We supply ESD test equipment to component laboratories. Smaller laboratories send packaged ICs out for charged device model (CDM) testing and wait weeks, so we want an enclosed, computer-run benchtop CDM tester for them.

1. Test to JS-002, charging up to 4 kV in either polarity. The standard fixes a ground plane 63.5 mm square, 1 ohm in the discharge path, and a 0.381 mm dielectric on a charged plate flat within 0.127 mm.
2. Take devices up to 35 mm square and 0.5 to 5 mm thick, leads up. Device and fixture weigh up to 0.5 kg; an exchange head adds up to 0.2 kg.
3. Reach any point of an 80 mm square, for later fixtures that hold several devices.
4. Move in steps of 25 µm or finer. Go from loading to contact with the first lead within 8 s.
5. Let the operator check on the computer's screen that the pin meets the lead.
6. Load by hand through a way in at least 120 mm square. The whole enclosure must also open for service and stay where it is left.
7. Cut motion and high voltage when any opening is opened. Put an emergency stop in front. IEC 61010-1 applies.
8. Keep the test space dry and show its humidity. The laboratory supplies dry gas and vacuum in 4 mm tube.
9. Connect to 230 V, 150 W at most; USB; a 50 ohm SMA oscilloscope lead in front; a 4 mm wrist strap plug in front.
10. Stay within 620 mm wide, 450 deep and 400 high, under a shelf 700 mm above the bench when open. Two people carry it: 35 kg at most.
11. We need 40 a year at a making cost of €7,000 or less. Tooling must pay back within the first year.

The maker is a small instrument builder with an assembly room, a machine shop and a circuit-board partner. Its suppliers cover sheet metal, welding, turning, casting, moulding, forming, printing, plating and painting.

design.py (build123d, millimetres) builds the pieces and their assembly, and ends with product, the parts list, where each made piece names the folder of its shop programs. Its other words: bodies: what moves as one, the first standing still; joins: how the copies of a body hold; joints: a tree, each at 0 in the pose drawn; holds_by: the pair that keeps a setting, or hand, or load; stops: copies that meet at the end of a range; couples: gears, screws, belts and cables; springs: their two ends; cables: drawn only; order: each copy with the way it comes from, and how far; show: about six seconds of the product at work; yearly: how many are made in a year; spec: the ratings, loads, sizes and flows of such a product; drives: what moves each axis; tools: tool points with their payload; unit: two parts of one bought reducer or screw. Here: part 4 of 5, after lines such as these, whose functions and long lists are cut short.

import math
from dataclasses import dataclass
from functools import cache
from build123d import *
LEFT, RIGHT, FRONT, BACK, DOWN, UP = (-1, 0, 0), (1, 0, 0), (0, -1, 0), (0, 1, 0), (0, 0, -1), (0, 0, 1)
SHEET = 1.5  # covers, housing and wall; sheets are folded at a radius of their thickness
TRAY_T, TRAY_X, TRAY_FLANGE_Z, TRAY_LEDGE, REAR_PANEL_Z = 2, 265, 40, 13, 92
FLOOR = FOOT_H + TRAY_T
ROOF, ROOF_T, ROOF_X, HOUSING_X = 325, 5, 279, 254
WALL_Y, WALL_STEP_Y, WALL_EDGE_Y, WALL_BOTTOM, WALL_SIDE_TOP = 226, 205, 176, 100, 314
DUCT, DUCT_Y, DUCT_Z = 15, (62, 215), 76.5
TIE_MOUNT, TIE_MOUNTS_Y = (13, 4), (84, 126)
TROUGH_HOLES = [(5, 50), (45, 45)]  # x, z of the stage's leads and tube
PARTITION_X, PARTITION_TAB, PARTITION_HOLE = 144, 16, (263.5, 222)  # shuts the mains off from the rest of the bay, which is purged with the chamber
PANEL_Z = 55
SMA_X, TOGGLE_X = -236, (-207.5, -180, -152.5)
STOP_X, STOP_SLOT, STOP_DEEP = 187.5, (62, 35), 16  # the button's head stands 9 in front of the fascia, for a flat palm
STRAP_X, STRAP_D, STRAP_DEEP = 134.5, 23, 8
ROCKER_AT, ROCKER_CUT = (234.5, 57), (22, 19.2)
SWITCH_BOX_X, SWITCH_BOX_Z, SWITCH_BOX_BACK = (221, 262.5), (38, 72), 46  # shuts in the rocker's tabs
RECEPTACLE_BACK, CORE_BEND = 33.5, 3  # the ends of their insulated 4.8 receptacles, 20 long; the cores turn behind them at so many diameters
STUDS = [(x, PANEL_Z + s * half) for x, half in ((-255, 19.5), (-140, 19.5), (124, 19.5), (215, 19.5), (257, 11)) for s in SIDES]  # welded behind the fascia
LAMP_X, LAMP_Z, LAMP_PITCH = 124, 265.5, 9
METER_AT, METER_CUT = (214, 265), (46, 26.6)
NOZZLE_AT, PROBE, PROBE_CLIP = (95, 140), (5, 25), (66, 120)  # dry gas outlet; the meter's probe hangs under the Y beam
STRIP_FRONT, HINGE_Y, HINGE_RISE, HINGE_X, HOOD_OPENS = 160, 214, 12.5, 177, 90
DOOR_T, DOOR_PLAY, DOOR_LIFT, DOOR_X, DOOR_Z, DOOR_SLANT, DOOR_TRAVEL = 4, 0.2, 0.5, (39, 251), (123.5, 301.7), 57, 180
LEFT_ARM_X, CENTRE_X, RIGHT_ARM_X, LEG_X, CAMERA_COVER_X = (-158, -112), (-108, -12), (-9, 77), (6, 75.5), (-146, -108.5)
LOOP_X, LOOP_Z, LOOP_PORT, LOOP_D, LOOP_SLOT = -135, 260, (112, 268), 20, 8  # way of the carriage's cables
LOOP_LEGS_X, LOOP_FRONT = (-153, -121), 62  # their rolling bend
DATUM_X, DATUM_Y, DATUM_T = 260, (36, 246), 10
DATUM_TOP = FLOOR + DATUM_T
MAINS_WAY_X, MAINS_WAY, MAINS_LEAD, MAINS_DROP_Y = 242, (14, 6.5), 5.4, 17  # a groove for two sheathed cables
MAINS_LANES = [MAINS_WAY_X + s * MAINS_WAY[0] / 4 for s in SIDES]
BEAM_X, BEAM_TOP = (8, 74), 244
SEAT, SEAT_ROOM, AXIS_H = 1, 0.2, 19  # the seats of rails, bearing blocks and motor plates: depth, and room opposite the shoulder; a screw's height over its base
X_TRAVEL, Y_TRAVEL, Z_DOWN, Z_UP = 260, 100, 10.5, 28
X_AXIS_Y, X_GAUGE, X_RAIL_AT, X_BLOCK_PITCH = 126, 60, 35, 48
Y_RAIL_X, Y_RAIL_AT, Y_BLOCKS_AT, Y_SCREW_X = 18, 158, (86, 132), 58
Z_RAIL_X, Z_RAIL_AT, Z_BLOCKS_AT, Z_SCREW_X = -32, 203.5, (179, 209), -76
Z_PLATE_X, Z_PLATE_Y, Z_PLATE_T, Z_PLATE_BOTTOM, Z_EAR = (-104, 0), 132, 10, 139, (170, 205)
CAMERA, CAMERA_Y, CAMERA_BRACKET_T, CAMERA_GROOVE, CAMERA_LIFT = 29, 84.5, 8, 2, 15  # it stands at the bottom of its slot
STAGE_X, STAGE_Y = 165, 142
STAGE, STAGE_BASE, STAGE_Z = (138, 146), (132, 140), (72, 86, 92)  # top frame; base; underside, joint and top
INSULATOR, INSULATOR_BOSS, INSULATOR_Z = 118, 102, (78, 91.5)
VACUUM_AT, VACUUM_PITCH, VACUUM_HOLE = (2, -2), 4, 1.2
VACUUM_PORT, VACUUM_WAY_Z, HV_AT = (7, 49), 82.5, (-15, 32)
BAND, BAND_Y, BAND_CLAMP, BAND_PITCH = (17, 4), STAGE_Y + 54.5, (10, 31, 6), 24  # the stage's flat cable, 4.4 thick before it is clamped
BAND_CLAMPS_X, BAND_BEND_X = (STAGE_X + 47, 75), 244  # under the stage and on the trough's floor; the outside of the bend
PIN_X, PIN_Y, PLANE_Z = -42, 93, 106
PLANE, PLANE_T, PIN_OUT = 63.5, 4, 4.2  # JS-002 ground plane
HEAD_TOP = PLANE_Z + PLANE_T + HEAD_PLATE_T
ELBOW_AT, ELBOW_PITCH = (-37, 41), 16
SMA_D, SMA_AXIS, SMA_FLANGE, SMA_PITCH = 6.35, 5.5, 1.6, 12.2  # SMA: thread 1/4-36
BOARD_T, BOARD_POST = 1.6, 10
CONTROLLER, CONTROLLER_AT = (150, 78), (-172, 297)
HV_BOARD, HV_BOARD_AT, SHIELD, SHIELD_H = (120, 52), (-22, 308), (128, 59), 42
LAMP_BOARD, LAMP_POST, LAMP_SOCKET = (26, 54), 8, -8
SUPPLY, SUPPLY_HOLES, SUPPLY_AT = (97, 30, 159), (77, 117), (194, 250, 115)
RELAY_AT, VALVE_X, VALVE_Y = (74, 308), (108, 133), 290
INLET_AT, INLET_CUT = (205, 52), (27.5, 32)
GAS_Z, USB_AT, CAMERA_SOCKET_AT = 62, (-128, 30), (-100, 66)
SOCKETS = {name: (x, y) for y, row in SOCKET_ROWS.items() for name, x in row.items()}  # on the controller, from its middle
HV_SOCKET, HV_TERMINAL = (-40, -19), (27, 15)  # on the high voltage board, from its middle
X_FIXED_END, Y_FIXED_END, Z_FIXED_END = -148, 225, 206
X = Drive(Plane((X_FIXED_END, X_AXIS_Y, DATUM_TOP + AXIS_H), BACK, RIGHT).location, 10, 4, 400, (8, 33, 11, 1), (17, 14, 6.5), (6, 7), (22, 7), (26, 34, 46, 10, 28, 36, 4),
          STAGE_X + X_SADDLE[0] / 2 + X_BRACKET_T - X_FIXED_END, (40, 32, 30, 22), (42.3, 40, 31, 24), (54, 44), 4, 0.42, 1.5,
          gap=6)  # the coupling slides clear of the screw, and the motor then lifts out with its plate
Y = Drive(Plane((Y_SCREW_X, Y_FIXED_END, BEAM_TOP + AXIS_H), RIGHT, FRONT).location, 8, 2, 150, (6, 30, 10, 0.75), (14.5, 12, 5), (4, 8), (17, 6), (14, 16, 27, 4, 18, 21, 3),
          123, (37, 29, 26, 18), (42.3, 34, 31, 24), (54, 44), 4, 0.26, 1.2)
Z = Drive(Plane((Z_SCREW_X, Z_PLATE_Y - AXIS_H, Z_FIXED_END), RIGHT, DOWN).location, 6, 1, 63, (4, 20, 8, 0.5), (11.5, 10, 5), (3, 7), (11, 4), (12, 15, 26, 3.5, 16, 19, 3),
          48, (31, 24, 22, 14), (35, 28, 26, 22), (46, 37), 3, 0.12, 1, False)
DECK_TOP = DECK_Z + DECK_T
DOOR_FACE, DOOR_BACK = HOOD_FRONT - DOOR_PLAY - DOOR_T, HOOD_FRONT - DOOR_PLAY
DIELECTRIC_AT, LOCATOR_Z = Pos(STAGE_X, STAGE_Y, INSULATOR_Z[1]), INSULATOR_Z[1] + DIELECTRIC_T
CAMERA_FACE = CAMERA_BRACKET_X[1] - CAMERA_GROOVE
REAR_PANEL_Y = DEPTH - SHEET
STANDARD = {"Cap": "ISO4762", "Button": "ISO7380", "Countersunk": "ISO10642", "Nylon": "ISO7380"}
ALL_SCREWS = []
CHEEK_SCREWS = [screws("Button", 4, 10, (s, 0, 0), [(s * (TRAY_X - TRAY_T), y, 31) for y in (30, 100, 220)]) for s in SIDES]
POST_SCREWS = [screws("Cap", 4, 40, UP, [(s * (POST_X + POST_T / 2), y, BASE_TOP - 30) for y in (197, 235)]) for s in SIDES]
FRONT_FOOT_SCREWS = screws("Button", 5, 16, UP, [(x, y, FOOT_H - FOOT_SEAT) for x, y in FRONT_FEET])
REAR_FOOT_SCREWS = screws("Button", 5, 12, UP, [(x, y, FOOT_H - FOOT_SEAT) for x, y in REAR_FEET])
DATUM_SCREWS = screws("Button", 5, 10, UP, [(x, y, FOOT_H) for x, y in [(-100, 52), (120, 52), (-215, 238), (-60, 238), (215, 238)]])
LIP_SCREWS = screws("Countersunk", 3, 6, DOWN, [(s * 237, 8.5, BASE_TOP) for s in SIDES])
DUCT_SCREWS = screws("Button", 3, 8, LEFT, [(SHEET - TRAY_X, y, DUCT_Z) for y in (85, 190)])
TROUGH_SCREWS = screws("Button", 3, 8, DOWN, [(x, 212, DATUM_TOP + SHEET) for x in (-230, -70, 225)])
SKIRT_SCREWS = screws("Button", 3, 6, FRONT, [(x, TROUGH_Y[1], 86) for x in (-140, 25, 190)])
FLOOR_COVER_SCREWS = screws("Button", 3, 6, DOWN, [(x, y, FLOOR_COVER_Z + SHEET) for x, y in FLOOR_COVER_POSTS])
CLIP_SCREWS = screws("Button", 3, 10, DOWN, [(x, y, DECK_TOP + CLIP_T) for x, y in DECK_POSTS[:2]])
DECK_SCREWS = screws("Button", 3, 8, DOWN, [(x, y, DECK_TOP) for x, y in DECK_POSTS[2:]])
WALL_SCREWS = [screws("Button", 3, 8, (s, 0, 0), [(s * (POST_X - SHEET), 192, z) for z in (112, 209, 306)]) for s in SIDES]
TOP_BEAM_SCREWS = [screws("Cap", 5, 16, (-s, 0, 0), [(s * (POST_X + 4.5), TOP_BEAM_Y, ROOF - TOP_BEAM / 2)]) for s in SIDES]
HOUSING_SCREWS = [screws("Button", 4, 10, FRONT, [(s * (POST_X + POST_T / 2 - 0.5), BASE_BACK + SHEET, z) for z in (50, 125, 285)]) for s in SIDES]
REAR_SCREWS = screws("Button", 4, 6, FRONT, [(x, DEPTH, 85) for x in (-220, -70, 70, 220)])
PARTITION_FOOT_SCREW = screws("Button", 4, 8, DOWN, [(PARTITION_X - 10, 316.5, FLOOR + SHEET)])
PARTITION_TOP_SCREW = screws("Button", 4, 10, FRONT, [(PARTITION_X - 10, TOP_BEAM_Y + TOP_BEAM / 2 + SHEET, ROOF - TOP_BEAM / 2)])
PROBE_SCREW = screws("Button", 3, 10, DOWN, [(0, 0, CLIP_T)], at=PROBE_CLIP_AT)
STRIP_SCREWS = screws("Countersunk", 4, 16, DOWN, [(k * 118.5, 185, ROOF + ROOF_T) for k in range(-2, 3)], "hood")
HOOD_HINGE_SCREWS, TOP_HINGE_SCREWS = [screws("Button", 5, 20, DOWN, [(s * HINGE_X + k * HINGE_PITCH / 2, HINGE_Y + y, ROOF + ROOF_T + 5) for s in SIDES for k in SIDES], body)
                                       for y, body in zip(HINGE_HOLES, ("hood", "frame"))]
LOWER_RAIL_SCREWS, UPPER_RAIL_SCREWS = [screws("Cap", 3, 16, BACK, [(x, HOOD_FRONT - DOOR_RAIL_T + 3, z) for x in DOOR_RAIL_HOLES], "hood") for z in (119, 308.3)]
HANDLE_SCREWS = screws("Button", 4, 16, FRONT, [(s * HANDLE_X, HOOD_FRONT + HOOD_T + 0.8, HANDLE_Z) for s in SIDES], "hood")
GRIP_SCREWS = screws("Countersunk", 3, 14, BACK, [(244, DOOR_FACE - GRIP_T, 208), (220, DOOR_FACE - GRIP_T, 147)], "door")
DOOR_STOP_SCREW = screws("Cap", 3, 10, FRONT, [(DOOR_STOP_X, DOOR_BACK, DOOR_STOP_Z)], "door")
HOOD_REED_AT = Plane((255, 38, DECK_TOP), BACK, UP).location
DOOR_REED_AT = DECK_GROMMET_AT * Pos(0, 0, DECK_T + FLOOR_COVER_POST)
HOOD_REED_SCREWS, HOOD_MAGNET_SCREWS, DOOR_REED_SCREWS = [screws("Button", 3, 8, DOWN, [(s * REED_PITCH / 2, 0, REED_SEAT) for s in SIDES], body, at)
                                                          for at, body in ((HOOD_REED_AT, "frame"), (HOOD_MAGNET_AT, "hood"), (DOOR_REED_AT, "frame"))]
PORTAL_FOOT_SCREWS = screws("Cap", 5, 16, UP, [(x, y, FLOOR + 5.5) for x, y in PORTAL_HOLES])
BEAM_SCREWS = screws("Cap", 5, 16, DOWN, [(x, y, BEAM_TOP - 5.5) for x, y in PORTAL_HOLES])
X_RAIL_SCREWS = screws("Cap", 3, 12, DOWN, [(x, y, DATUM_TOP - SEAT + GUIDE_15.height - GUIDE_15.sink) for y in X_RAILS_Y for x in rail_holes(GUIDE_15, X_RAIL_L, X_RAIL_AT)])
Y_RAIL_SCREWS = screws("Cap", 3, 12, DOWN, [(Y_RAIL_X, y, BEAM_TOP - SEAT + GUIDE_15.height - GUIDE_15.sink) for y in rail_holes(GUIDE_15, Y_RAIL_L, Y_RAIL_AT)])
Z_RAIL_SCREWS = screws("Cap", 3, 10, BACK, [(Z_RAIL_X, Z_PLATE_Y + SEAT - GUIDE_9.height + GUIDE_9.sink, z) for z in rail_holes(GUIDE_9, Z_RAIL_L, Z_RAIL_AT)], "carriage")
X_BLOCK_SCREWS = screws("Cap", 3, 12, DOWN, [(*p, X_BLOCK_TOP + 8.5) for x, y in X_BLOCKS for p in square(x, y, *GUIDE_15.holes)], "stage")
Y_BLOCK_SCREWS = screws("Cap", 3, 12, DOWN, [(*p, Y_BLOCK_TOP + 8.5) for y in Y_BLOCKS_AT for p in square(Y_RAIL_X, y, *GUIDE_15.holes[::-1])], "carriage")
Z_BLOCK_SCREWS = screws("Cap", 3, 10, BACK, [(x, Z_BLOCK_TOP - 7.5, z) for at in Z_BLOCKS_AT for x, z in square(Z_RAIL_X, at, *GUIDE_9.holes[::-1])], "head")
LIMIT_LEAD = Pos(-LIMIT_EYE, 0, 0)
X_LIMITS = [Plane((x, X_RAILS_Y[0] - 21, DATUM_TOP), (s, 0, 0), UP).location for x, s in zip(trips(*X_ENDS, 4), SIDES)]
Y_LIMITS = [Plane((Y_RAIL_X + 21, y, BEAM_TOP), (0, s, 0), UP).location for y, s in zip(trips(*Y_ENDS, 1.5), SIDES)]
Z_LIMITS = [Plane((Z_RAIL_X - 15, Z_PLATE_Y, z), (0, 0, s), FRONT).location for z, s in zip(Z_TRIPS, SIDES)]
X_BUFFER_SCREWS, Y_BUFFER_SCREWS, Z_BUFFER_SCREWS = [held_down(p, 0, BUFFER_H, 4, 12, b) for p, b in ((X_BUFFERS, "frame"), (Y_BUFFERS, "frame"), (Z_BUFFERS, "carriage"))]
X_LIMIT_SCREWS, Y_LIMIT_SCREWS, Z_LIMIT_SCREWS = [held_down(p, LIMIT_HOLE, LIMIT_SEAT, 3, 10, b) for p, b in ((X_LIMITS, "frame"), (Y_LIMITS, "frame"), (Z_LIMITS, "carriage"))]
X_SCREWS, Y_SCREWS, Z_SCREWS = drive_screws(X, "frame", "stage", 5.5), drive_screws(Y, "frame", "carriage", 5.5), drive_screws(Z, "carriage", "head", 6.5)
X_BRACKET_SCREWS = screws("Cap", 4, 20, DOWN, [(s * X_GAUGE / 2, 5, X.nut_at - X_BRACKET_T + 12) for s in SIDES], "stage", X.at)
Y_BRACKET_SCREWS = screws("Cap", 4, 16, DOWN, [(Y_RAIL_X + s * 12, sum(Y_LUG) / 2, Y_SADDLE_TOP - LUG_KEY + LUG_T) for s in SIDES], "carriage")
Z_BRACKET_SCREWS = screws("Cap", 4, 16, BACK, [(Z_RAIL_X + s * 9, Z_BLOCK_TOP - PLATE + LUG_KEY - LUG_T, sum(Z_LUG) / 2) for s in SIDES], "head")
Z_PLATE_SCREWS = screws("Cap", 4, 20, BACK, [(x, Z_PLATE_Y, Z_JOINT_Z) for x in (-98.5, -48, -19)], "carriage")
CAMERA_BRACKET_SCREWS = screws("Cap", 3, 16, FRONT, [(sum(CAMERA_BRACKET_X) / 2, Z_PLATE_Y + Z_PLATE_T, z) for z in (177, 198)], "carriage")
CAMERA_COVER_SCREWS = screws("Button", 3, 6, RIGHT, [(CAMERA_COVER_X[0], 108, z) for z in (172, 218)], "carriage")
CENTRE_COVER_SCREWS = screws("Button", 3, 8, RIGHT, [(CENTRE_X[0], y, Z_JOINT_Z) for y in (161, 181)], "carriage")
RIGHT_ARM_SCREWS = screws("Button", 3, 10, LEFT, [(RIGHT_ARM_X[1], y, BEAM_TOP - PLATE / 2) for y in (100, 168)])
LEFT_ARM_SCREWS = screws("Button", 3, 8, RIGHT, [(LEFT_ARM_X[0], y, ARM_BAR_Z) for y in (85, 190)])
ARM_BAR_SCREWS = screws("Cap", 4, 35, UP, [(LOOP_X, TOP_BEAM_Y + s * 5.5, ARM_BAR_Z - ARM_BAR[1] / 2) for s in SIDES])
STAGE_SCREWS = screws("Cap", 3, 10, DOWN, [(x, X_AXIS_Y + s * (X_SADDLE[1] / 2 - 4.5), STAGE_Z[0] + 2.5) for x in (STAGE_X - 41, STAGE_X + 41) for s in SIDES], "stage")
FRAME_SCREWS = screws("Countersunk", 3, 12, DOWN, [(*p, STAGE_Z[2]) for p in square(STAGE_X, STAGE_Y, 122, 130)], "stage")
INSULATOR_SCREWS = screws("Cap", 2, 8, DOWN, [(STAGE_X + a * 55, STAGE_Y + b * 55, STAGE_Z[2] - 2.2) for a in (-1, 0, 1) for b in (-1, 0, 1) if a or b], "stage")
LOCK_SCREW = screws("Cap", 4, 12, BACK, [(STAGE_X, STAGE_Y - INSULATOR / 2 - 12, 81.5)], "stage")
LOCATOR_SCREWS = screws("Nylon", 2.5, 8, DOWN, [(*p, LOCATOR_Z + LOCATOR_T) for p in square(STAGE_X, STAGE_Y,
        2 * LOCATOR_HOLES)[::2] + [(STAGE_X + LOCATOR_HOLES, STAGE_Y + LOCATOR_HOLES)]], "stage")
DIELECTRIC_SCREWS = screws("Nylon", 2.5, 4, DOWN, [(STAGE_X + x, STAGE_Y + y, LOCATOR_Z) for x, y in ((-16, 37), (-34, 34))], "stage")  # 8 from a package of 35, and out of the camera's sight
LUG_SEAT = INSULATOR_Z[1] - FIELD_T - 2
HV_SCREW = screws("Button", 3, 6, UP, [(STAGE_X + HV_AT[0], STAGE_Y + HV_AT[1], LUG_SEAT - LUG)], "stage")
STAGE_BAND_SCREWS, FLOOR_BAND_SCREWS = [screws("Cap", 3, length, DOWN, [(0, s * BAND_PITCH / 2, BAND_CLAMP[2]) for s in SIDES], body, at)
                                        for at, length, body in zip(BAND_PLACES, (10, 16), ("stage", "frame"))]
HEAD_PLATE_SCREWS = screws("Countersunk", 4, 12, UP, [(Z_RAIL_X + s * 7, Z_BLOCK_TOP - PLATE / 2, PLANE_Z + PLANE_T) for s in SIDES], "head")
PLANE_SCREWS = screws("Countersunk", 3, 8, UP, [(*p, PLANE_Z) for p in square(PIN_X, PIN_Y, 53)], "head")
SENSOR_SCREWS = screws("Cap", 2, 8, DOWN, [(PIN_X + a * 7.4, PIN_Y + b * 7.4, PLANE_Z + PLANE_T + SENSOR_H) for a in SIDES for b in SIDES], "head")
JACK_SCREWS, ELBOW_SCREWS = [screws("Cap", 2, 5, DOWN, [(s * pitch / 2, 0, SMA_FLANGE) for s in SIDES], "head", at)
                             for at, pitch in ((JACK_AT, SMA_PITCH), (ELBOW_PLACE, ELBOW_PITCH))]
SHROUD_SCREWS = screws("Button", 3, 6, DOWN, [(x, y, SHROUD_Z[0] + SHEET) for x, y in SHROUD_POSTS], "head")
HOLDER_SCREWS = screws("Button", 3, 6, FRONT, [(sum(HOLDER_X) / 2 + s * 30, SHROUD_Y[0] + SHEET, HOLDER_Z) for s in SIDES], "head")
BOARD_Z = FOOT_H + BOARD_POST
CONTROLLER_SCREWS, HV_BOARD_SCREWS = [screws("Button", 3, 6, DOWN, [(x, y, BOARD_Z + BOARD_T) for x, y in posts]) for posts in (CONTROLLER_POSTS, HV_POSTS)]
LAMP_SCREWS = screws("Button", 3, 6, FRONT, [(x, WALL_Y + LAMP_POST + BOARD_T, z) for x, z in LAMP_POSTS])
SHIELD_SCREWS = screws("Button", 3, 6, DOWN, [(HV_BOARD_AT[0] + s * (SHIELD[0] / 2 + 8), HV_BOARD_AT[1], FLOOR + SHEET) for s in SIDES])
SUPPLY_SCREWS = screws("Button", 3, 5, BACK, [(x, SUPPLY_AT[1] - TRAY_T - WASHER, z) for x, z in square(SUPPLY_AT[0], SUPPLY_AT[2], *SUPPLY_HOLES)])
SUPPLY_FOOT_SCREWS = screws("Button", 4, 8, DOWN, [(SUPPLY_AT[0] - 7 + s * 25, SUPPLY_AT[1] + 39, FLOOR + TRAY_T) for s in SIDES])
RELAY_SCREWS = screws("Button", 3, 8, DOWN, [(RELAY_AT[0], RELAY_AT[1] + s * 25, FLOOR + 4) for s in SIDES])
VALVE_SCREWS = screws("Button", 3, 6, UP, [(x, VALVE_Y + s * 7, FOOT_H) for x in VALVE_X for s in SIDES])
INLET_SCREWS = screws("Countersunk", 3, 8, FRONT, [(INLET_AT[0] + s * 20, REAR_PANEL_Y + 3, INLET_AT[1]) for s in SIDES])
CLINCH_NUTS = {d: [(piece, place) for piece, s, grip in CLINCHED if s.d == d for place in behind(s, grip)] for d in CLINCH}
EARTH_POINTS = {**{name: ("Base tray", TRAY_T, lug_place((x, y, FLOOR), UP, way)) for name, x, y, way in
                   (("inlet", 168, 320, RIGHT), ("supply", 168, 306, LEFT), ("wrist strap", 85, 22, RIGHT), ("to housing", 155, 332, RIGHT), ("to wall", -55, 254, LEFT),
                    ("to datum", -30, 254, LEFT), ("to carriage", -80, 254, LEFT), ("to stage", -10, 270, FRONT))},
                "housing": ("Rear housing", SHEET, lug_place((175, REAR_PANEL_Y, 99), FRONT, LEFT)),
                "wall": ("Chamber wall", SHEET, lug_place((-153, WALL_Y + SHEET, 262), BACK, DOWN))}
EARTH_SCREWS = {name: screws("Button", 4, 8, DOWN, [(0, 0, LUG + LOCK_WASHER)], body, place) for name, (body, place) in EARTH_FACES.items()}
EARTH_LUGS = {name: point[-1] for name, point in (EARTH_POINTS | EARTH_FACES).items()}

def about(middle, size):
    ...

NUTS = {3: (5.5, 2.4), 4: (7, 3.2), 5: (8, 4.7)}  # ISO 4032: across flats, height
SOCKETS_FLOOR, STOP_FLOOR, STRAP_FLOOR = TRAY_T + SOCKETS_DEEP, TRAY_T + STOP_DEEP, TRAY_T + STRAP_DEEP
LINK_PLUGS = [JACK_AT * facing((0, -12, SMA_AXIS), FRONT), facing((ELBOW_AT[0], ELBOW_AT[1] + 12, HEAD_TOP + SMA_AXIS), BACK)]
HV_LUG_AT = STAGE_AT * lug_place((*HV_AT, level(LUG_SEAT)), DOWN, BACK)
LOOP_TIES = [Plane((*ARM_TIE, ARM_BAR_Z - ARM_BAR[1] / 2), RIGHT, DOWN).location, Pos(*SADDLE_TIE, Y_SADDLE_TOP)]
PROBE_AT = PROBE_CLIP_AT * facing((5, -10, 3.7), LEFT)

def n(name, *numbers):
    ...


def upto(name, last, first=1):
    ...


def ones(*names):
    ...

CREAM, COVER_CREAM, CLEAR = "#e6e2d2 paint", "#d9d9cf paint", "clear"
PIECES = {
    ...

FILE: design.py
    **{f"Washer M{d}": {"bought": f"ISO7089 M{d}"} for d in (3, 4)}, "Lock nut M3": {"bought": "ISO10511 M3"}, **{f"Nut M{d}": {"bought": f"ISO4032 M{d}"} for d in NUTS},

    **{s.names[0].rpartition("-")[0]: {"bought": f"{STANDARD[s.head]} M{s.d}x{s.length}",
                                       "finish": CREAM if s is STRIP_SCREWS else {"Cap": "blackened steel", "Nylon": "white plastic"}.get(s.head, "stainless steel"),
                                       **({"material": "PA6"} if s.head == "Nylon" else {})} for s in ALL_SCREWS if s.seats},
}


def screws_of(body):
    return [name for s in ALL_SCREWS if s.body == body for name in s.names]


def earthing(*names):
    """The lugs and toothed washers of some earth points."""
    return [f"{piece}-{list(EARTH_LUGS).index(name) + 1}" for piece in ("Earth lug", "Toothed washer") for name in names]


def rotor(axis, end=()):
    """What turns with a ball screw; end numbers its floating bearing."""
    shaft = ones(*(f"{axis} {piece}" for piece in ("ball screw", "spacer", "lock nut", "coupling", "motor shaft")))
    return shaft + upto(f"{axis} bearing inner ring", 2) + [f"{piece}-{k}" for k in end for piece in ("End bearing inner ring", "Circlip")]


BODIES = {
    "frame": ones("Base tray"),
    "stage": ones("X saddle", "X nut bracket", "X ball nut", "Stage base", "Stage frame", "Insulator", "Field plate", "Dielectric", "Locating plate", "Vacuum elbow", "Vacuum plug",
                  "High voltage lug", "Band clamp")
    + upto("X guide block", 4) + upto("Vacuum sleeve", 9) + earthing("stage") + screws_of("stage"),
    "carriage": ones("Y saddle", "Y nut bracket", "Y ball nut", "Z plate", "Z rail", "Z bearing block", "Z bearing cap", "Z motor plate", "Z motor", "Spring anchor",
                     "Balance spring", "Centre cover", "Camera bracket", "Camera", "Camera knob", "Camera cover", "Cover pad", "Diamond pin")
    + upto("Y guide block", 2) + upto("Z bearing outer ring", 2) + n("Buffer", 5, 6) + n("Limit sensor", 5, 6) + n("Dowel", 5) + n("Large grommet", 2) + n("Tie mount", 4)
    + earthing("carriage", "to head") + screws_of("carriage"),
    "head": ones("Z slide", "Z nut bracket", "Z ball nut", "Head plate", "Ground plane", "Sensor body", "Sensor disc", "Pogo pin", "Sensor jack", "Head elbow", "Coaxial plug",
                 "Head shroud", "Holder bar")
    + upto("Z guide block", 2) + upto("Shroud standoff", 2) + upto("Link plug", 2) + n("Spring anchor", 2) + earthing("head") + screws_of("head"),
    "x screw": rotor("X", [1]), "y screw": rotor("Y", [2]), "z screw": rotor("Z"),
    "hood": ones("Hood shell", "Left hood side", "Right hood side", "Hood strip", "Clamp bar", "Lower door rail", "Upper door rail", "Handle", "Hood magnet")
    + upto("Ferrule", 2) + upto("Washer M4", 2) + upto("Hinge leaf", 2) + upto("Washer M3", 6) + upto("Lock nut M3", 6) + n("Insert", 3, 4) + screws_of("hood"),
    "door": ones("Door", "Door grip", "Door magnet") + n("Insert", 1, 2) + screws_of("door"),
    "stop button": ones("Stop button head"),
}

# Copy, sheet and the way it comes from, for each clinch nut and earth stud
PRESSED = [(f"Clinch nut M{d}-{k}", piece, Plane(place).z_dir) for d, nuts in CLINCH_NUTS.items() for k, (piece, place) in enumerate(nuts, 1)]
PRESSED += [(f"Earth stud-{k}", piece, -Plane(place).z_dir) for k, (piece, _, place) in enumerate(EARTH_POINTS.values(), 1)]

JOINS = [
    *(["Base tray-1", copy, "weld"] for copy in upto("Fascia stud", len(STUDS))),  # by capacitor discharge, which leaves no mark outside
    *([copy, "Base tray-1", "press"] for copy in upto("Board standoff", 10)),
    *([copy, f"{piece}-1", "press"] for copy, piece, _ in PRESSED),
    *([f"Insert-{k}", pane, "press"] for k, pane in enumerate(ones("Door", "Door", "Right hood side", "Right hood side"), 1)),  # knurled and set in hot
    *([copy, "Chamber wall-1", "press"] for copy in upto("Lamp standoff", 2)),
    *([f"Dowel-{k + 1}", seat, "press"] for k, seat in enumerate(ones("Column", "Upright", "Column", "Upright", "Y saddle"))), ["Diamond pin-1", "Y saddle-1", "press"],
    *([side, "Hood shell-1", "glue"] for side in ones("Left hood side", "Right hood side")),  # two-part acrylic cement, which fills the laser-cut edge
    ["Power switch-1", "Base tray-1", "snap"], ["Humidity meter-1", "Chamber wall-1", "snap"],
    ["Cover pad-1", "Z motor-1", "glue"],  # self-adhesive
    *([f"Tie mount-{k}", seat, "glue"] for k, seat in enumerate(ones("Wire duct", "Wire duct", "Arm bar", "Y saddle"), 1)),  # self-adhesive
    *([copy, "Field plate-1", "glue"] for copy in upto("Vacuum sleeve", 9)),  # epoxy; a film of silicone seals their tops to the dielectric
    ["Humidity probe-1", "Cable clip-3", "clamp"],
    ["Pogo pin-1", "Sensor disc-1", "solder"], ["Sensor disc-1", "Sensor body-1", "solder"],
    *([f"{axis} coupling-1", f"{axis} {shaft}-1", "clamp"] for axis in "XYZ" for shaft in ("ball screw", "motor shaft")),
    *([f"End bearing inner ring-{k + 1}", f"{axis} ball screw-1", "press"] for k, axis in enumerate("XY")),
]


# ---- Order of assembly. The screws of slides and drives go in with thread locker
def put(copies, way=UP, travel=40):
    return {"put": copies if isinstance(copies, list) else [copies if copies[0] == "@" or copies[-1].isdigit() and "-" in copies else f"{copies}-1"], "from": way, "travel": travel}


def tighten(*sets, clear=6):
    return [put(s.names, [round(v, 6) for v in Plane(s.seats[0]).z_dir], s.length + clear) for s in sets if s.seats]


def press_into(sheet):
    return [put(copy, [round(v, 6) for v in way], 9) for copy, piece, way in PRESSED if piece == sheet]


def earth_steps(*names):
    """Points on one face: lugs, toothed washers, and then nuts or screws."""
    way, copies = [round(v, 6) for v in Plane(EARTH_LUGS[names[0]]).z_dir], earthing(*names)
    lugs, washers = copies[:len(names)], copies[len(names):]
    last = tighten(*(EARTH_SCREWS[name] for name in names)) if names[0] in EARTH_SCREWS else [put([lug.replace("Earth lug", "Nut M4") for lug in lugs], way, 8)]
    return [put(lugs, way, 8), put(washers, way, 8), *last]


def group(name, *steps):
    return {"group": name, "steps": list(steps)}


def opposite(way):
    return tuple(-v for v in way)


def screw_steps(axis, drive, sets, rear, plate, end=None):
    """Builds a ball screw with its nut bracket, bearings and motor, ready to be set in its seats. rear: the way to the motor."""
    ahead = opposite(rear)
    rings = [put(n(f"{axis} bearing inner ring", k) + n(f"{axis} bearing outer ring", k), ahead, 20) for k in (2, 1)]
    floating = [put(n("End bearing inner ring", end) + n("End bearing outer ring", end), ahead, 12), put(n("Circlip", end), ahead, 6),
                put(n("End block", end), ahead, 14)] if end else []
    return [group(f"{axis} fixed bearing", put(f"{axis} bearing block"), *rings, put(f"{axis} bearing cap", ahead, 5), *tighten(sets["cap"])),
            group(f"{axis} motor", put(ones(f"{axis} motor", f"{axis} motor shaft")), put(plate, ahead, 30), *tighten(sets["motor"])),
            group(f"{axis} screw", put(ones(f"{axis} ball screw", f"{axis} ball nut")), put(f"{axis} nut bracket", rear, drive.nut_at + 50), *tighten(sets["nut"]),
                  put(f"@{axis} fixed bearing", rear, 55), put(f"{axis} spacer", rear, 35), put(f"{axis} lock nut", rear, 22), *floating,
                  put(f"{axis} coupling", rear, 15), put(f"@{axis} motor", rear, 45))]


def feet_steps(sets):
    return tighten(sets["block"], sets["plate"], sets["end"])


def side_steps(side, name):
    return [group(f"{name} side", put(f"{name} cheek"), put(f"{name} post", UP, 10), *tighten(POST_SCREWS[side > 0])), put(f"@{name} side", (side, 0, 0), 20),
            *tighten(CHEEK_SCREWS[side > 0])]


ORDER = [
    put("Base tray"), put(upto("Fascia stud", len(STUDS)), BACK, 20), put(upto("Board standoff", 10), DOWN, 12), *press_into("Base tray"),
    *earth_steps(*(name for name, (piece, *_) in EARTH_POINTS.items() if piece == "Base tray")),
    put(n("Foot", 3, 4), DOWN, 10), *tighten(REAR_FOOT_SCREWS), put(upto("Nut M5", 2), UP, 10),
    group("sockets", put("Socket recess"), put(upto("Toggle switch", 3) + n("Scope socket"), BACK, 25), put(upto("Toggle nut", 3) + n("Scope socket nut"), FRONT, 25),
          put(n("Coaxial plug", 2), BACK, 10)),
    group("stop", put("Stop recess"), put(ones("Stop button body", "Stop button head"), FRONT, 65), put("Wrist strap socket", FRONT, 30),
          put(ones("Stop button nut", "Wrist strap socket nut"), BACK, 36)),
    put("@sockets", BACK, 30), put("@stop", BACK, 30), put(upto("Nut M3", 8), BACK, 25), *side_steps(-1, "Left"), *side_steps(1, "Right"),
    put("Power switch", FRONT, 25), put("Switch box", BACK, 30), put(n("Nut M3", 9, 10), BACK, 35),
    group("lip", put("Front lip"), *press_into("Front lip")), put("@lip", BACK, 15), *tighten(LIP_SCREWS),

    *screw_steps("X", X, X_SCREWS, LEFT, "Motor plate-1", 1),
    group("column", put("Column"), put(n("Dowel", 1), DOWN, 10), put(n("Dowel", 3), UP, 10)),
    group("upright", put("Upright"), put(n("Dowel", 2), DOWN, 10), put(n("Dowel", 4), UP, 10)),
    group("field plate", put("Field plate"), put(upto("Vacuum sleeve", 9), UP, 8)),
    group("stage base", put("Stage base"), *earth_steps("stage"), put("Band clamp", DOWN, 8), *tighten(STAGE_BAND_SCREWS)),
    group("jig", put("Insulator"), put("Vacuum plug", BACK, 8), put("Vacuum elbow", DOWN, 8), put("@field plate", UP, 8), put("High voltage lug", DOWN, 10), *tighten(HV_SCREW),
          put("Stage frame", UP, 10),
          *tighten(INSULATOR_SCREWS), put("Dielectric", UP, 5), *tighten(DIELECTRIC_SCREWS), put("Locating plate", UP, 5), *tighten(LOCATOR_SCREWS)),
    group("skirt", put("Wall skirt"), *press_into("Wall skirt")),
    group("trough", put("Cable trough"), put(upto("Small grommet", 2), BACK, 6), put("@skirt", FRONT, 10), *tighten(SKIRT_SCREWS)),
    group("X axis", put("Datum plate"), put(upto("X rail", 2)), *tighten(X_RAIL_SCREWS), put(n("X guide block", 1, 3), RIGHT, 125), put(n("X guide block", 2, 4), RIGHT, 75),
          put(n("Buffer", 1, 2) + n("Limit sensor", 1, 2)), *tighten(X_BUFFER_SCREWS, X_LIMIT_SCREWS), put("@X screw"), *feet_steps(X_SCREWS),
          put("X saddle"), *tighten(X_BLOCK_SCREWS, X_BRACKET_SCREWS), put(upto("Standoff", 4)), put("Floor cover"), *tighten(FLOOR_COVER_SCREWS),
          put("@trough", UP, 70), put(n("Band clamp", 2)), *tighten(TROUGH_SCREWS, FLOOR_BAND_SCREWS), *earth_steps("datum"),
          put("@stage base"), *tighten(STAGE_SCREWS), put("@jig"), *tighten(FRAME_SCREWS, LOCK_SCREW),
          put("@column", UP, 12), put("@upright", UP, 12), *tighten(PORTAL_FOOT_SCREWS)),
    {"put": ["@X axis"], "path": [[0, 0, 10], [0, 30, 0], [0, 0, 330]]},
    *tighten(DATUM_SCREWS), put(n("Foot", 1, 2), DOWN, 10), *tighten(FRONT_FOOT_SCREWS),
    put("Wire duct"), *tighten(DUCT_SCREWS, clear=20), put(upto("Tie mount", 2)), put(upto("Deck standoff", 4), UP, 70), put("Front deck", UP, 170),
    put(upto("Cable clip", 2) + n("Standoff", 5, 6) + n("Deck grommet")),
    put(upto("Interlock sensor", 2)), *tighten(DECK_SCREWS, CLIP_SCREWS, HOOD_REED_SCREWS, DOOR_REED_SCREWS),

    group("disc", put("Sensor disc"), put("Pogo pin", DOWN, 8)),
    group("sensor", put("Sensor body"), put("@disc", DOWN, 8), put("Sensor jack", UP, 8), *tighten(JACK_SCREWS), put("Ground plane", DOWN, 12), *tighten(SENSOR_SCREWS)),
    group("head", put("Z slide"), put("Head plate", DOWN, 5), *tighten(HEAD_PLATE_SCREWS), put("@sensor", DOWN, 20), *earth_steps("head"),
          *tighten(PLANE_SCREWS), put(upto("Link plug", 2), FRONT, 6), put("Head elbow", FRONT, 6), *tighten(ELBOW_SCREWS),
          put("Coaxial plug", LEFT, 10), put(upto("Shroud standoff", 2), UP, 10), put(n("Spring anchor", 2), RIGHT, 10)),
    *screw_steps("Z", Z, Z_SCREWS, UP, "Z motor plate"),
    group("shroud", put("Head shroud"), put("Holder bar", FRONT, 5), *tighten(HOLDER_SCREWS)),
    group("Z axis", put("Z plate"), *earth_steps("carriage"), *earth_steps("to head"),
          put("Z rail", FRONT), *tighten(Z_RAIL_SCREWS), put(n("Z guide block", 2), DOWN, 90), put(n("Z guide block", 1), DOWN, 55),
          put(n("Buffer", 5, 6) + n("Limit sensor", 5, 6) + n("Spring anchor"), FRONT), *tighten(Z_BUFFER_SCREWS, Z_LIMIT_SCREWS), put("@head", FRONT), *tighten(Z_BLOCK_SCREWS),
          put("@Z screw", FRONT, 110), *tighten(Z_BRACKET_SCREWS), *feet_steps(Z_SCREWS), put("Balance spring", RIGHT, 15), put("@shroud", FRONT, 70),
          *tighten(SHROUD_SCREWS),
          put("Camera bracket", LEFT, 15), *tighten(CAMERA_BRACKET_SCREWS), put("Camera", DOWN, 70), put("Camera cover", LEFT, 45), *tighten(CAMERA_COVER_SCREWS),
          put("Camera knob", LEFT, 15)),
    *screw_steps("Y", Y, Y_SCREWS, BACK, "Motor plate-2", 2),
    group("probe", put(n("Cable clip", 3)), put("Humidity probe", FRONT, 15)),
    group("Y axis", put("Y beam"), put("@probe", DOWN, 10), *tighten(PROBE_SCREW),
          put("Y rail"), *tighten(Y_RAIL_SCREWS), put(n("Y guide block", 2), FRONT, 110), put(n("Y guide block", 1), FRONT, 60),
          put(n("Buffer", 3, 4) + n("Limit sensor", 3, 4)), *tighten(Y_BUFFER_SCREWS, Y_LIMIT_SCREWS), put("Y saddle"), *tighten(Y_BLOCK_SCREWS), put("@Y screw"),
          *tighten(Y_BRACKET_SCREWS),
          *feet_steps(Y_SCREWS), put(n("Dowel", 5) + n("Diamond pin"), FRONT, 12), put("@Z axis", FRONT, 130), *tighten(Z_PLATE_SCREWS)),
    put("@Y axis", UP, 240), *tighten(BEAM_SCREWS), put(n("Standoff", 7) + n("Cover pad") + n("Tie mount", 4), UP, 10),

    put("High voltage board", UP, 80), *tighten(HV_BOARD_SCREWS, clear=80), put("High voltage shield", UP, 80), *tighten(SHIELD_SCREWS, clear=80), put("Controller board", UP, 80),
    *tighten(CONTROLLER_SCREWS, clear=80), put(n("Safety relay") + upto("Solenoid valve", 2), UP, 80), *tighten(RELAY_SCREWS, clear=80), *tighten(VALVE_SCREWS),
    group("supply", put("Supply bracket"), put("Power supply", BACK, 5), put(upto("Washer M3", 10, 7), FRONT, 5), *tighten(SUPPLY_SCREWS)),
    put("@supply", UP, 90), *tighten(SUPPLY_FOOT_SCREWS),
    put(n("Gas union", 1, 2) + ones("Camera socket", "Mains inlet"), BACK), put(n("Gas union nut", 1, 2), FRONT, 15), put("Camera socket nut", FRONT, 19), *tighten(INLET_SCREWS),
    group("wall", put("Chamber wall"), put(upto("Lamp standoff", 2) + ones("Humidity meter", "Large grommet") + n("Gas union", 3), FRONT, 20),
          put(n("Gas union nut", 3) + n("Lamp board"), BACK, 20),
          *tighten(LAMP_SCREWS), *press_into("Chamber wall"), *earth_steps("wall")),
    group("partition", put("Partition"), put(n("Small grommet", 3), LEFT, 6)), put("@partition", UP, 310), *tighten(PARTITION_FOOT_SCREW),
    put("@wall", UP, 240), *tighten(*WALL_SCREWS), put("Top beam"), *tighten(*TOP_BEAM_SCREWS, PARTITION_TOP_SCREW),
    put("Arm spacer", BACK), put("Arm bar", FRONT), *tighten(ARM_BAR_SCREWS), put(n("Tie mount", 3), DOWN, 10),
    group("housing", put("Rear housing"), *press_into("Rear housing"), *earth_steps("housing")), put("@housing", BACK, 110), *tighten(*HOUSING_SCREWS, REAR_SCREWS), put("Top plate"),

    group("centre cover", put("Centre cover"), put(n("Large grommet", 2), LEFT, 6)), put("@centre cover", UP, 90), *tighten(CENTRE_COVER_SCREWS),
    {"put": ["Leg cover-1"], "path": [[0, 0, 12], [0, -230, 0]]}, put("Right arm cover", FRONT, 230), *tighten(RIGHT_ARM_SCREWS),
    put("Cable tray", LEFT, 45), put("Left arm cover", FRONT, 230), *tighten(LEFT_ARM_SCREWS),

    group("pane", put("Door"), put(n("Insert", 1, 2), BACK, 6)),
    group("door", put("Door grip"), put("Door magnet", BACK, 10), put("@pane", BACK, 5), *tighten(GRIP_SCREWS, DOOR_STOP_SCREW)),
    group("hood", put("Hood shell"), put("Left hood side", LEFT, 10), put("Right hood side", RIGHT, 10), put(n("Insert", 3, 4), LEFT, 6), put("Hood magnet", LEFT, 10),
          *tighten(HOOD_MAGNET_SCREWS), put("Hood strip"), put("Clamp bar", DOWN, 10), *tighten(STRIP_SCREWS),
          put(upto("Hinge base", 2) + upto("Hinge leaf", 2) + upto("Hinge pin", 2)), *tighten(HOOD_HINGE_SCREWS),
          put("@door", FRONT, 15), put(ones("Lower door rail", "Upper door rail"), FRONT, 10), *tighten(LOWER_RAIL_SCREWS, UPPER_RAIL_SCREWS), put(upto("Washer M3", 6), BACK, 8),
          put(upto("Lock nut M3", 6), BACK, 8),
          put(upto("Ferrule", 2), FRONT, 10), put("Handle", FRONT, 10), put(upto("Washer M4", 2), BACK, 5), *tighten(HANDLE_SCREWS)),
    put("@hood", UP, 260), *tighten(TOP_HINGE_SCREWS),
]


# ---- Cables and tubes
def cable(d, finish, *runs, bend=3.5):
    """Each run is a body and the corners that are tied to it. Corners are rounded at so many diameters."""
    bodies, points = zip(*((body, Vector(p)) for body, *corners in runs for p in corners))
    legs = [b - a for a, b in zip(points, points[1:])]
    through = [(bodies[0], points[0], legs[0])]
    for k, (a, b) in enumerate(zip(legs, legs[1:]), 1):
        reach = min(bend * d * math.tan(math.radians(a.get_angle(b) / 2)), a.length * (0.5 if k > 1 else 1), b.length * (0.5 if k < len(legs) - 1 else 1))
        through += [(bodies[k], points[k] - a.normalized() * reach, a), (bodies[k], points[k] + b.normalized() * reach, b)]
    through.append((bodies[-1], points[-1], legs[-1]))
    apart = [here for here, following in zip(through, through[1:]) if (here[1] - following[1]).length > 0.5] + through[-1:]
    return {"d": d, "finish": finish, "through": [[body, [round(v, 2) for v in p], [round(v, 3) for v in way.normalized()]] for body, p, way in apart]}


def joined(*lengths):
    """One cable from lengths that follow one another."""
    return {**lengths[0], "through": lengths[0]["through"] + [point for length in lengths[1:] for point in length["through"][1:]]}


def socket(name):
    return CONTROLLER_AT[0] + SOCKETS[name][0], CONTROLLER_AT[1] + SOCKETS[name][1]


def plug(name, y, z):
    """The last corners of a lead that comes along x, in the lane at y and z, and drops into its socket on the controller."""
    x, row = socket(name)
    return (x, y, z), (x, row, z), (x, row, PLUG_Z)


def through_duct(name, front, outer, level_in_duct):
    """From behind the fascia along the left cheek to the controller."""
    x, z, back = -TRAY_X + (5.5 if outer else 10), DUCT_Z + 3.5 * level_in_duct, 243 if outer else 239
    return (x, front, z), (x, back, z), *plug(name, back, z)


def carriage_loop(d, finish, lane, first, down):
    """A lead of the carriage: from its first corners past the saddle's tie and through the port in the centre cover, round the rolling bend in the left arm
    to the arm's tie, and down behind the wall. The leads lie one above another."""
    (fixed, moving), high, port, wall, drop = LOOP_LEGS_X, Z_MOTOR_Z + lane, LOOP_PORT[1] + lane, LOOP_Z + lane, 262 + lane
    start, tied = (moving, LOOP_FRONT + moving - fixed, port), (LOOP_TIES[0] * Pos(0, 0, TIE_MOUNT[1] + 6.3 - lane)).position
    return joined(cable(d, finish, ("carriage", *first, (INSIDE_PORT, first[-1][1], high), (INSIDE_PORT, 130, high), (INSIDE_PORT, LOOP_PORT[0], port),
                                    (moving, LOOP_PORT[0], port), start)),
                  cable(d, finish, ("carriage", start, (moving, LOOP_FRONT, port), (fixed, LOOP_FRONT, port)), ("frame", tied), bend=8),
                  cable(d, finish, ("frame", tied, tied + (0, TIE_MOUNT[0] / 2), (LOOP_X, WALL_Y - 12, wall), (LOOP_X, drop, wall), (LOOP_X, drop, 125), *down)))


def from_above(name):
    return (*socket(name), 75), (*socket(name), PLUG_Z)


def stage_loop(d, finish, lane, first, last):
    """A line of the stage's flat cable: from its first corners through both clamps and the rolling bend between them to its last ones."""
    y, high, low, (upper, lower) = BAND_Y + lane, STAGE_Z[0] - BAND[1] / 2, DATUM_TOP + SHEET + BAND[1] / 2, (about(x, BAND_CLAMP[0]) for x in BAND_CLAMPS_X)
    return joined(cable(d, finish, ("stage", *first, (upper[0] - 3, y, high), (upper[1], y, high))),
                  cable(d, finish, ("stage", (upper[1], y, high)), ("frame", (BAND_BEND_X, y, high), (BAND_BEND_X, y, low), (lower[0], y, low)), bend=20),
                  cable(d, finish, ("frame", (lower[0], y, low), (last[0], y, low), *last[1:])))


def limit_lead(sensor, out):
    return (sensor * LIMIT_LEAD * Pos(0, 0, out)).position


def mains_cable(x, tab_z, riser, ends):
    """Sheath and cores from a pair of the power switch's tabs, out of its box, under the datum plate and up at riser (y, z). ends: each core's last corners."""
    low, stripped, radius = FLOOR + MAINS_LEAD / 2 + 0.2, SWITCH_BOX_Z[0] + 6, CORE_BEND * WIRE
    turn, under = RECEPTACLE_BACK + radius + 0.4 * (tab_z - ROCKER_AT[1]), stripped + radius
    way = lambda x: ("frame", (x, MAINS_DROP_Y, stripped), (x, MAINS_DROP_Y, low), (x, riser[0], low), (x, *riser))
    in_box = lambda tab, x: ("frame", (tab, 19, tab_z), (tab, turn, tab_z), (x + 3.3, turn, under), (x, MAINS_DROP_Y, under), way(x)[1])
    cores = [joined(cable(WIRE, colour, in_box(ROCKER_AT[0] + s * 5.5, x + s), bend=CORE_BEND),
                    cable(WIRE, colour, way(x + s), bend=3.5 * MAINS_LEAD / WIRE), cable(WIRE, colour, ("frame", way(x + s)[-1], *end)))
             for s, colour, end in zip((1, -1), (BROWN, BLUE), ends)]
    return [cable(MAINS_LEAD, BLACK, way(x)), *cores]


def through_partition(across, up, *xs):
    return [(x, PARTITION_HOLE[0] + across, PARTITION_HOLE[1] + up) for x in xs]


def supply_terminal(k, high):
    x = SUPPLY_AT[0] + (k - 3) * 9.5
    return (x, SUPPLY_AT[1] + 13.5, high), (x, SUPPLY_AT[1] + 13.5, SUPPLY_AT[2] + SUPPLY[2] / 2 - 5)


def barrel(lug, out):
    return (lug * Pos(0, out, 1.9)).position


def earthed(name, out=17):
    """The last corners of a wire that ends in an earth lug."""
    return barrel(EARTH_LUGS[name], out), barrel(EARTH_LUGS[name], 6)


PLUG_Z, INSIDE_PORT, COAX_Z = BOARD_Z + BOARD_T + 2, CENTRE_X[0] + 7, HEAD_TOP + SMA_AXIS
WIRE, SENSOR_LEAD, MOTOR_LEAD, TUBE = 2, 2.2, 3.2, 4
GREY, BLACK, BROWN, BLUE, EARTH, RED = "#8d9092 rubber", "black rubber", "#6b4226 rubber", "#2a56b0 rubber", "#7fae2c rubber", "#c0281e rubber"
INLET_TABS = [(INLET_AT[0] + x, REAR_PANEL_Y - 31, INLET_AT[1] + z) for x, z in ((7, 3), (-7, 3), (0, 7))]  # live, neutral, earth
X_MOTOR_X, Y_MOTOR_Y, Z_MOTOR_Z = X_FIXED_END + X.motor_at - X.motor[1] + 3.5, Y_FIXED_END - Y.motor_at + Y.motor[1] - 3.5, Z_FIXED_END - Z.motor_at + Z.motor[1] - 3.5
HV_IN, HV_OUT = [(HV_BOARD_AT[0] + x, HV_BOARD_AT[1] + y) for x, y in (HV_SOCKET, HV_TERMINAL)]
HV_DROP, VACUUM_ELBOW = (STAGE_X + HV_AT[0], BAND_Y + 1), Vector(STAGE_X + VACUUM_PORT[0], STAGE_Y + VACUUM_PORT[1], INSULATOR_Z[0] - 12)
(LEAD_HOLE_X, LEAD_HOLE_Z), (TUBE_HOLE_X, TUBE_HOLE_Z) = TROUGH_HOLES
TIE_X, TIE_Z = DUCT / 2 - TRAY_X, DUCT_Z + DUCT / 2 + TIE_MOUNT[1] + 2.1
MARKERS = [((-82, 44, 117), (-90, 24, 107)), ((TIE_X, 80, TIE_Z), (TIE_X, 48, TIE_Z))]  # the ends of the two white sleeves on the coaxial lead

# Rails
#   230 V, 0.7 A   inlet, fused at 2.5 A -> both poles of the power switch -> supply; two sheathed cables of 2 x 0.75 mm2, with insulated receptacles.
#                  Their ends lie in the switch box and behind the partition, which only a tool opens
#   earth          inlet -> tray; from the tray, each on its own stud: supply, rear housing, chamber wall, wrist strap socket, datum plate, stage, carriage; from the carriage: head
#   24 V, 6.5 A    supply -> controller "Supply"; 0.75 mm2, fused at 3.15 A. Branches: sensors and valves 0.5 A; stop loop 0.1 A, behind 68 ohms that hold a short to 0.35 A
#   24 V switched  two contacts of the safety relay in series -> a transistor that charges the capacitors at 1.5 A -> the three drivers (1.5 A a phase at the peak)
#                  and the high voltage board (fused at 0.5 A), 2.5 A at most. Relay and transistor each cut it when the stop loop opens
#   5 V, 0.5 A     converter on the controller -> microcontroller, lamps, meter. 3.3 V: the microcontroller's own regulator -> driver logic, pull-ups
#   4 kV, 40 uA    high voltage board -> 100 megohms -> 10 kV silicone lead -> field plate; the way back is the spark, the head, its earth wire and the board's earthed screw
# Loads and inputs; each has the controller's socket of its name, and one cable with all its cores
#   high voltage   6 cores, with JST PH plugs at both ends, which don't go into the relay's six-way XH socket. Its board matches the module's 0 to 5 V to the controller's 3.3 V
#   X, Y, Z motor  drivers A2, A3, A4, set to 1.06, 1.06 and 1 A rms; 4 x 0.25 mm2. No encoders, brakes or fans
#   limit sensors  X left and right, Y front and rear, Z low and high: six inputs with pull-ups; 3 cores
#   stop loop      stop button, hood sensor and door sensor in series with the relay's coil; the button's second contact lies before the transistor; 4, 2 and 2 cores
#   relay          6 cores. Its third contact holds it in, so it stays out until the computer resets it; its NC contact and the loop are read, which shows a weld
#   switches       vacuum and purge work their valves directly; light is an input, which the computer passes on to the camera's lamp
#   outputs        lamps, the plate's relay and the reset: driver array U2
#   camera         USB to its socket on the rear panel; current sensor: 50 ohm lead to the fascia
CABLES = [
    # Current sensor: to the elbow on the head, in a loop round the shroud's left standoff, and over the deck clips to the fascia.
    # 280 of it lie free between plug and first clip, enough for the loop to keep its radius with the head at the back and up
    joined(cable(3.5, GREY, ("head", (ELBOW_AT[0] - 19, ELBOW_AT[1], COAX_Z), (-96, ELBOW_AT[1], COAX_Z), (-40, 105, COAX_Z), (-116, 105, COAX_Z), (-78, 54, 122)),
                 ("frame", MARKERS[0][0]), bend=5),
           cable(3.5, GREY, ("frame", *MARKERS[0], (-110, 20, 82), (-136, 33, 97), (-148, 36, 96), (-158, 34, DECK_TOP + 3.7), (-230, 34, DECK_TOP + 3.7), (-230, 75, 98),
                             (-212, 136, 102), (-242, 136, 100), (TIE_X, 98, TIE_Z), *MARKERS[1], (TIE_X, 26, TIE_Z), (SMA_X, 26, TIE_Z - 4), (SMA_X, 58, PANEL_Z + 24),
                             (SMA_X, 58, PANEL_Z), (SMA_X, 29, PANEL_Z)), bend=8)),
    *(cable(4.2, "white plastic", ("frame", *ends)) for ends in MARKERS),
    cable(2.2, "gold", ("head", *((LINK_PLUGS[k] * Pos(0, 0, out)).position for k, out in ((0, 2), (0, 10.5), (1, 10.5), (1, 2)))), bend=8),
    # Mains to the switch and back to the supply, earth wires, and 24 V to the controller
    *mains_cable(MAINS_LANES[1], ROCKER_AT[1], (288, 42), [[(MAINS_LANES[1] + s, 288, z + s * 1.2 - 1), (x, 288, z + s * 1.2 - 1), (x, 296, z), (x, y, z)]
                                                           for s, (x, y, z) in zip((-1, 1), INLET_TABS)]),

    *mains_cable(MAINS_LANES[0], ROCKER_AT[1] + 7, (300, 196), [[(MAINS_LANES[0] + s, 300, 212 - s * 2), *supply_terminal(k, 212 - s * 2)] for s, k in ((1, 6), (-1, 5))]),
    cable(WIRE, EARTH, ("frame", INLET_TABS[2], (INLET_AT[0], 291, INLET_TABS[2][2]), (INLET_AT[0], 291, 76), (185, 320, 76), *earthed("inlet"))),
    cable(WIRE, EARTH, ("frame", *supply_terminal(4, 206)[::-1], (151, 306, 206), *earthed("supply"))),
    cable(WIRE, EARTH, ("frame", (STRAP_X, STRAP_FLOOR + 15, PANEL_Z), (STRAP_X, 38, PANEL_Z), (108, 38, PANEL_Z), (108, 22, PANEL_Z), *earthed("wrist strap", 23))),
    cable(WIRE, EARTH, ("frame", *earthed("housing")[::-1], (158, 328, 190), (172, 328, 190), *earthed("to housing"))),  # long enough to draw the housing off
    cable(WIRE, EARTH, ("frame", *earthed("wall")[::-1], (-153, 234, 76), (-72, 234, 76), (-72, 254, 56), *earthed("to wall"))),
    cable(WIRE, EARTH, ("frame", *earthed("datum")[::-1], barrel(EARTH_LUGS["to datum"], 17) + (0, 0, DATUM_T), *earthed("to datum"))),
    *(cable(WIRE, colour, ("frame", supply_terminal(k, 0)[1], *through_partition(side * 1.3, -1.3, supply_terminal(k, 0)[1][0], x), (x, 268, z + 20), (x - 12, 248, z),
                           *(Vector(p) + (side * 2, 0) for p in plug("Supply", 248, z))))
      for colour, k, x, z, side in ((RED, 1, 120, 88, -1), (BLACK, 2, 125, 84, 1))),
    # Toggles, stop loop, relay, valves, high voltage board, lamps, meter and probe
    *(cable(SENSOR_LEAD, GREY, ("frame", (x, 26, PANEL_Z + 4.7), (x, 26, DUCT_Z + 3.5 * k), *through_duct(f"{name} switch", 26, True, k)))
      for x, name, k in zip(TOGGLE_X, ("Vacuum", "Purge", "Light"), (-1, 0, 1))),
    *(cable(1.6, RED, ("frame", *((x, STOP_FLOOR + 31 + s, z) for x, z in ((STOP_X + s * 4.4, PANEL_Z + 3.5), (STOP_X + s * 4.4, DUCT_Z - 3.5), (160 + s, DUCT_Z - 3.5))),
                       (160 + s, 33 + s, DUCT_Z - 3.5),
                       *(Vector(p) + (s, s) for p in through_duct("Stop button", 33, False, -1)))) for s in (-0.8, 0.8)),  # a pair for each contact
    *(cable(SENSOR_LEAD, GREY, ("frame", p, *((p.X, y, z) for y in way), (215, 38, z), (200, 33, DUCT_Z + 3.5 * k), *through_duct(f"{name} sensor", 33, False, k)))
      for p, way, z, name, k in ((HOOD_REED_AT.position, [38], 73.5, "Hood", 0), (DOOR_REED_AT.position, [23, 38], 76, "Door", 1))),
    cable(TUBE, GREY, ("frame", (RELAY_AT[0] - 11, 300, FLOOR + 22), (RELAY_AT[0] - 11, 300, 88), *plug("Relay", 300, 88))),
    *(cable(SENSOR_LEAD, GREY, ("frame", (x, VALVE_Y, GAS_Z + 8), (x, VALVE_Y, z), *plug(f"{name} valve", VALVE_Y, z)))
      for x, name, z in zip(VALVE_X, ("Vacuum", "Purge"), (80, 84))),
    cable(MOTOR_LEAD, GREY, ("frame", (*HV_IN, PLUG_Z), (*HV_IN, 50), (HV_IN[0], 264, 50), (-93, 264, 50), (-93, 306, 50), *plug("High voltage", 306, 50))),
    cable(MOTOR_LEAD, GREY, ("frame", *((LAMP_X + LAMP_SOCKET, y, z) for y, z in ((WALL_Y + LAMP_POST + BOARD_T + 2, LAMP_Z), (252, LAMP_Z), (252, 112))),
                             *plug("Lamps", 252, 112))),
    cable(SENSOR_LEAD, GREY, ("frame", (METER_AT[0], WALL_Y + 14, METER_AT[1]), (METER_AT[0], PARTITION_HOLE[0] + 1.3, METER_AT[1]), *through_partition(1.3, 1.3, METER_AT[0], 130),
                              (130, 276, 200), (130, 276, 126), (104, 256, 106), *plug("Meter", 256, 106))),
    cable(1.6, BLACK, ("frame", PROBE_AT.position, (PROBE_AT.position.X, 244, PROBE_AT.position.Z), (124, 244, PROBE_AT.position.Z), *through_partition(-1.3, 1.3, 124, METER_AT[0] - 12),
                       (METER_AT[0] - 12, PARTITION_HOLE[0] - 1.3, METER_AT[1]), (METER_AT[0] - 12, WALL_Y + 14, METER_AT[1]))),
    # X and Y motors and their limit sensors
    cable(MOTOR_LEAD, BLACK, ("frame", (X_MOTOR_X, X_AXIS_Y + X.motor[0] / 2, DATUM_TOP + AXIS_H), (X_MOTOR_X, 237, DATUM_TOP + AXIS_H), *plug("X motor", 237, 62))),
    *(cable(SENSOR_LEAD, GREY, ("frame", limit_lead(sensor, 3.5) + (0, -4), (limit_lead(sensor, 0).X, y, DATUM_TOP + 3.5), (-225, y, DATUM_TOP + 3.5), (-261.5, y, z),
                                (-261.5, 247, z), *plug(f"X {name}", 247, z + 10)))
      for sensor, name, y, z in zip(X_LIMITS, ("left", "right"), (62, 58), (44, 48))),
    cable(MOTOR_LEAD, BLACK, ("frame", (Y_SCREW_X + Y.motor[0] / 2, Y_MOTOR_Y, BEAM_TOP + AXIS_H), (98, Y_MOTOR_Y, BEAM_TOP + AXIS_H), (98, Y_MOTOR_Y, 94),
                              *plug("Y motor", Y_MOTOR_Y, 94))),
    cable(SENSOR_LEAD, GREY, ("frame", limit_lead(Y_LIMITS[0], 0), limit_lead(Y_LIMITS[0], -24), (Y_LIMITS[0].position.X, 239, BEAM_TOP - 24), (Y_LIMITS[0].position.X, 239, 96),
                              *plug("Y front", 239, 96))),
    cable(SENSOR_LEAD, GREY, ("frame", limit_lead(Y_LIMITS[1], 0), limit_lead(Y_LIMITS[1], 100 - BEAM_TOP), *plug("Y rear", limit_lead(Y_LIMITS[1], 0).Y, 100))),
    # The carriage's loop: Z motor, Z limit sensors, camera and earth; then the head's earth wire
    carriage_loop(MOTOR_LEAD, BLACK, 0, [(Z_SCREW_X + Z.motor[0] / 2, Z_PLATE_Y - AXIS_H, Z_MOTOR_Z), (-36, Z_PLATE_Y - AXIS_H, Z_MOTOR_Z), (-36, 163, Z_MOTOR_Z)],
                  from_above("Z motor")),
    *(carriage_loop(SENSOR_LEAD, GREY, lane, [limit_lead(sensor, 0), limit_lead(sensor, Z_PLATE_Y - y), (sensor.position.X, y, Z_MOTOR_Z + lane)], from_above(f"Z {name}"))
      for sensor, name, y, lane in zip(Z_LIMITS, ("low", "high"), (174, 168), (5.2, 2.8))),
    carriage_loop(MOTOR_LEAD, BLACK, -6.1, [*((CAMERA_FACE + CAMERA / 2, y, z) for y, z in ((CAMERA_Y + CAMERA / 2, 203), (114, 203), (128, 209), (172, 209))),
                                            (-66, 172, 209), (-66, 172, Z_MOTOR_Z - 6.1)],
                  [(CAMERA_SOCKET_AT[0], 295, CAMERA_SOCKET_AT[1]), (CAMERA_SOCKET_AT[0], REAR_PANEL_Y - 20, CAMERA_SOCKET_AT[1])]),
    carriage_loop(WIRE, EARTH, -3.2, [*earthed("carriage")[::-1], (-56, 165, 242), (-56, 165, Z_MOTOR_Z - 3.2)],
                  [(LOOP_X, 254, 60), (LOOP_X, 254, FLOOR + 1.9), earthed("to carriage")[1]]),
    cable(WIRE, EARTH, ("head", *earthed("head", 19)[::-1], (-13, 75, sum(Z_BLOCKS_AT) / 2)), ("carriage", (-13, 75, 238), *earthed("to head", 23))),
    # The stage's flat cable: vacuum tube, 10 kV core and earth core, moulded side by side in silicone, so that it carries itself; drawn as its three lines
    # Its bend, of radius 20, rolls 130 to the left with the stage and stays in the trough, 14 short of the lower clamp; it is drawn standing still
    stage_loop(TUBE, BLACK, -5.5, [VACUUM_ELBOW + (8, 0), VACUUM_ELBOW + (21, 0)],
               [TUBE_HOLE_X, (TUBE_HOLE_X, 206, TUBE_HOLE_Z), (TUBE_HOLE_X, 250, TUBE_HOLE_Z), (VALVE_X[0], 250, GAS_Z), (VALVE_X[0], VALVE_Y - 10, GAS_Z)]),
    stage_loop(2.4, RED, 1, [barrel(HV_LUG_AT, 6), (*HV_DROP, LUG_SEAT - 1.9), (*HV_DROP, 68)], [LEAD_HOLE_X, (LEAD_HOLE_X, 212, LEAD_HOLE_Z), (*HV_OUT, LEAD_HOLE_Z), (*HV_OUT, PLUG_Z)]),
    stage_loop(WIRE, EARTH, 6, earthed("stage", 14)[::-1],
               [LEAD_HOLE_X + 8, (LEAD_HOLE_X, 220, LEAD_HOLE_Z - 2.4), (LEAD_HOLE_X, 240, LEAD_HOLE_Z - 2.4), (-10, 253, LEAD_HOLE_Z - 2.4), *earthed("to stage")]),
    # Dry gas, and the rear unions
    cable(TUBE, BLUE, ("frame", (VALVE_X[1], VALVE_Y - 10, GAS_Z), (VALVE_X[1], 258, GAS_Z), (VALVE_X[1], 258, NOZZLE_AT[1]), (NOZZLE_AT[0], 258, NOZZLE_AT[1]),
                       (NOZZLE_AT[0], WALL_Y + 8, NOZZLE_AT[1]))),
    *(cable(TUBE, BLUE, ("frame", (x, VALVE_Y + 10, GAS_Z), (x, REAR_PANEL_Y - 8, GAS_Z))) for x in VALVE_X),
]


def thrust(drive):
    """Newtons at a standstill, with the driver's current and 90 % efficiency. A third of it is left at full speed."""
    return round(2 * math.pi * 0.9 * drive.torque * min(1, DRIVER_AMPS / drive.amps) * 1000 / drive.lead)


DRIVER_AMPS = 1.06  # rms, which is 1.5 at the peak: what a driver module bears without a fan
AXES = [("x", X, "frame", "stage", RIGHT, (-X_TRAVEL, 0), 80), ("y", Y, "frame", "carriage", BACK, (0, Y_TRAVEL), 40), ("z", Z, "carriage", "head", UP, (-Z_DOWN, Z_UP), 20)]
FIRST_LEAD = (PIN_X - STAGE_X - VACUUM_AT[0], STAGE_Y + VACUUM_AT[1] - PIN_Y)  # the pin over the vacuum holes
TOUCH = round(LOCATOR_Z + 1.4 + PIN_OUT - PLANE_Z, 1)  # the pin on a package 1.4 thick

product = {
    "name": "Benchtop CDM tester",
    "yearly": 40,
    "pieces": PIECES,
    "bodies": BODIES,
    "joins": JOINS,
    "joints": [
        *({"name": name, "type": "slide", "on": base, "moves": body, "at": (drive.at * Pos(0, 0, drive.nut_at)).position, "axis": way, "range": span}
          for name, drive, base, body, way, span, _ in AXES),
        *({"name": f"{name} screw", "type": "hinge", "on": base, "moves": f"{name} screw", "at": drive.at.position, "axis": way} for name, drive, base, _, way, _, _ in AXES),
        {"name": "hood", "type": "hinge", "on": "frame", "moves": "hood", "at": [0, HINGE_Y, ROOF + ROOF_T + HINGE_RISE], "axis": LEFT, "range": [0, HOOD_OPENS],
         "holds_by": ["Hinge base-1", "Hinge leaf-1"]},
        {"name": "door", "type": "slide", "on": "hood", "moves": "door", "at": [DOOR_X[1], DOOR_FACE, DOOR_Z[0]], "axis": LEFT, "range": [0, DOOR_TRAVEL]},
        {"name": "stop button", "type": "slide", "on": "frame", "moves": "stop button", "at": [STOP_X, STOP_FLOOR, PANEL_Z], "axis": BACK, "range": [0, 4]},
    ],
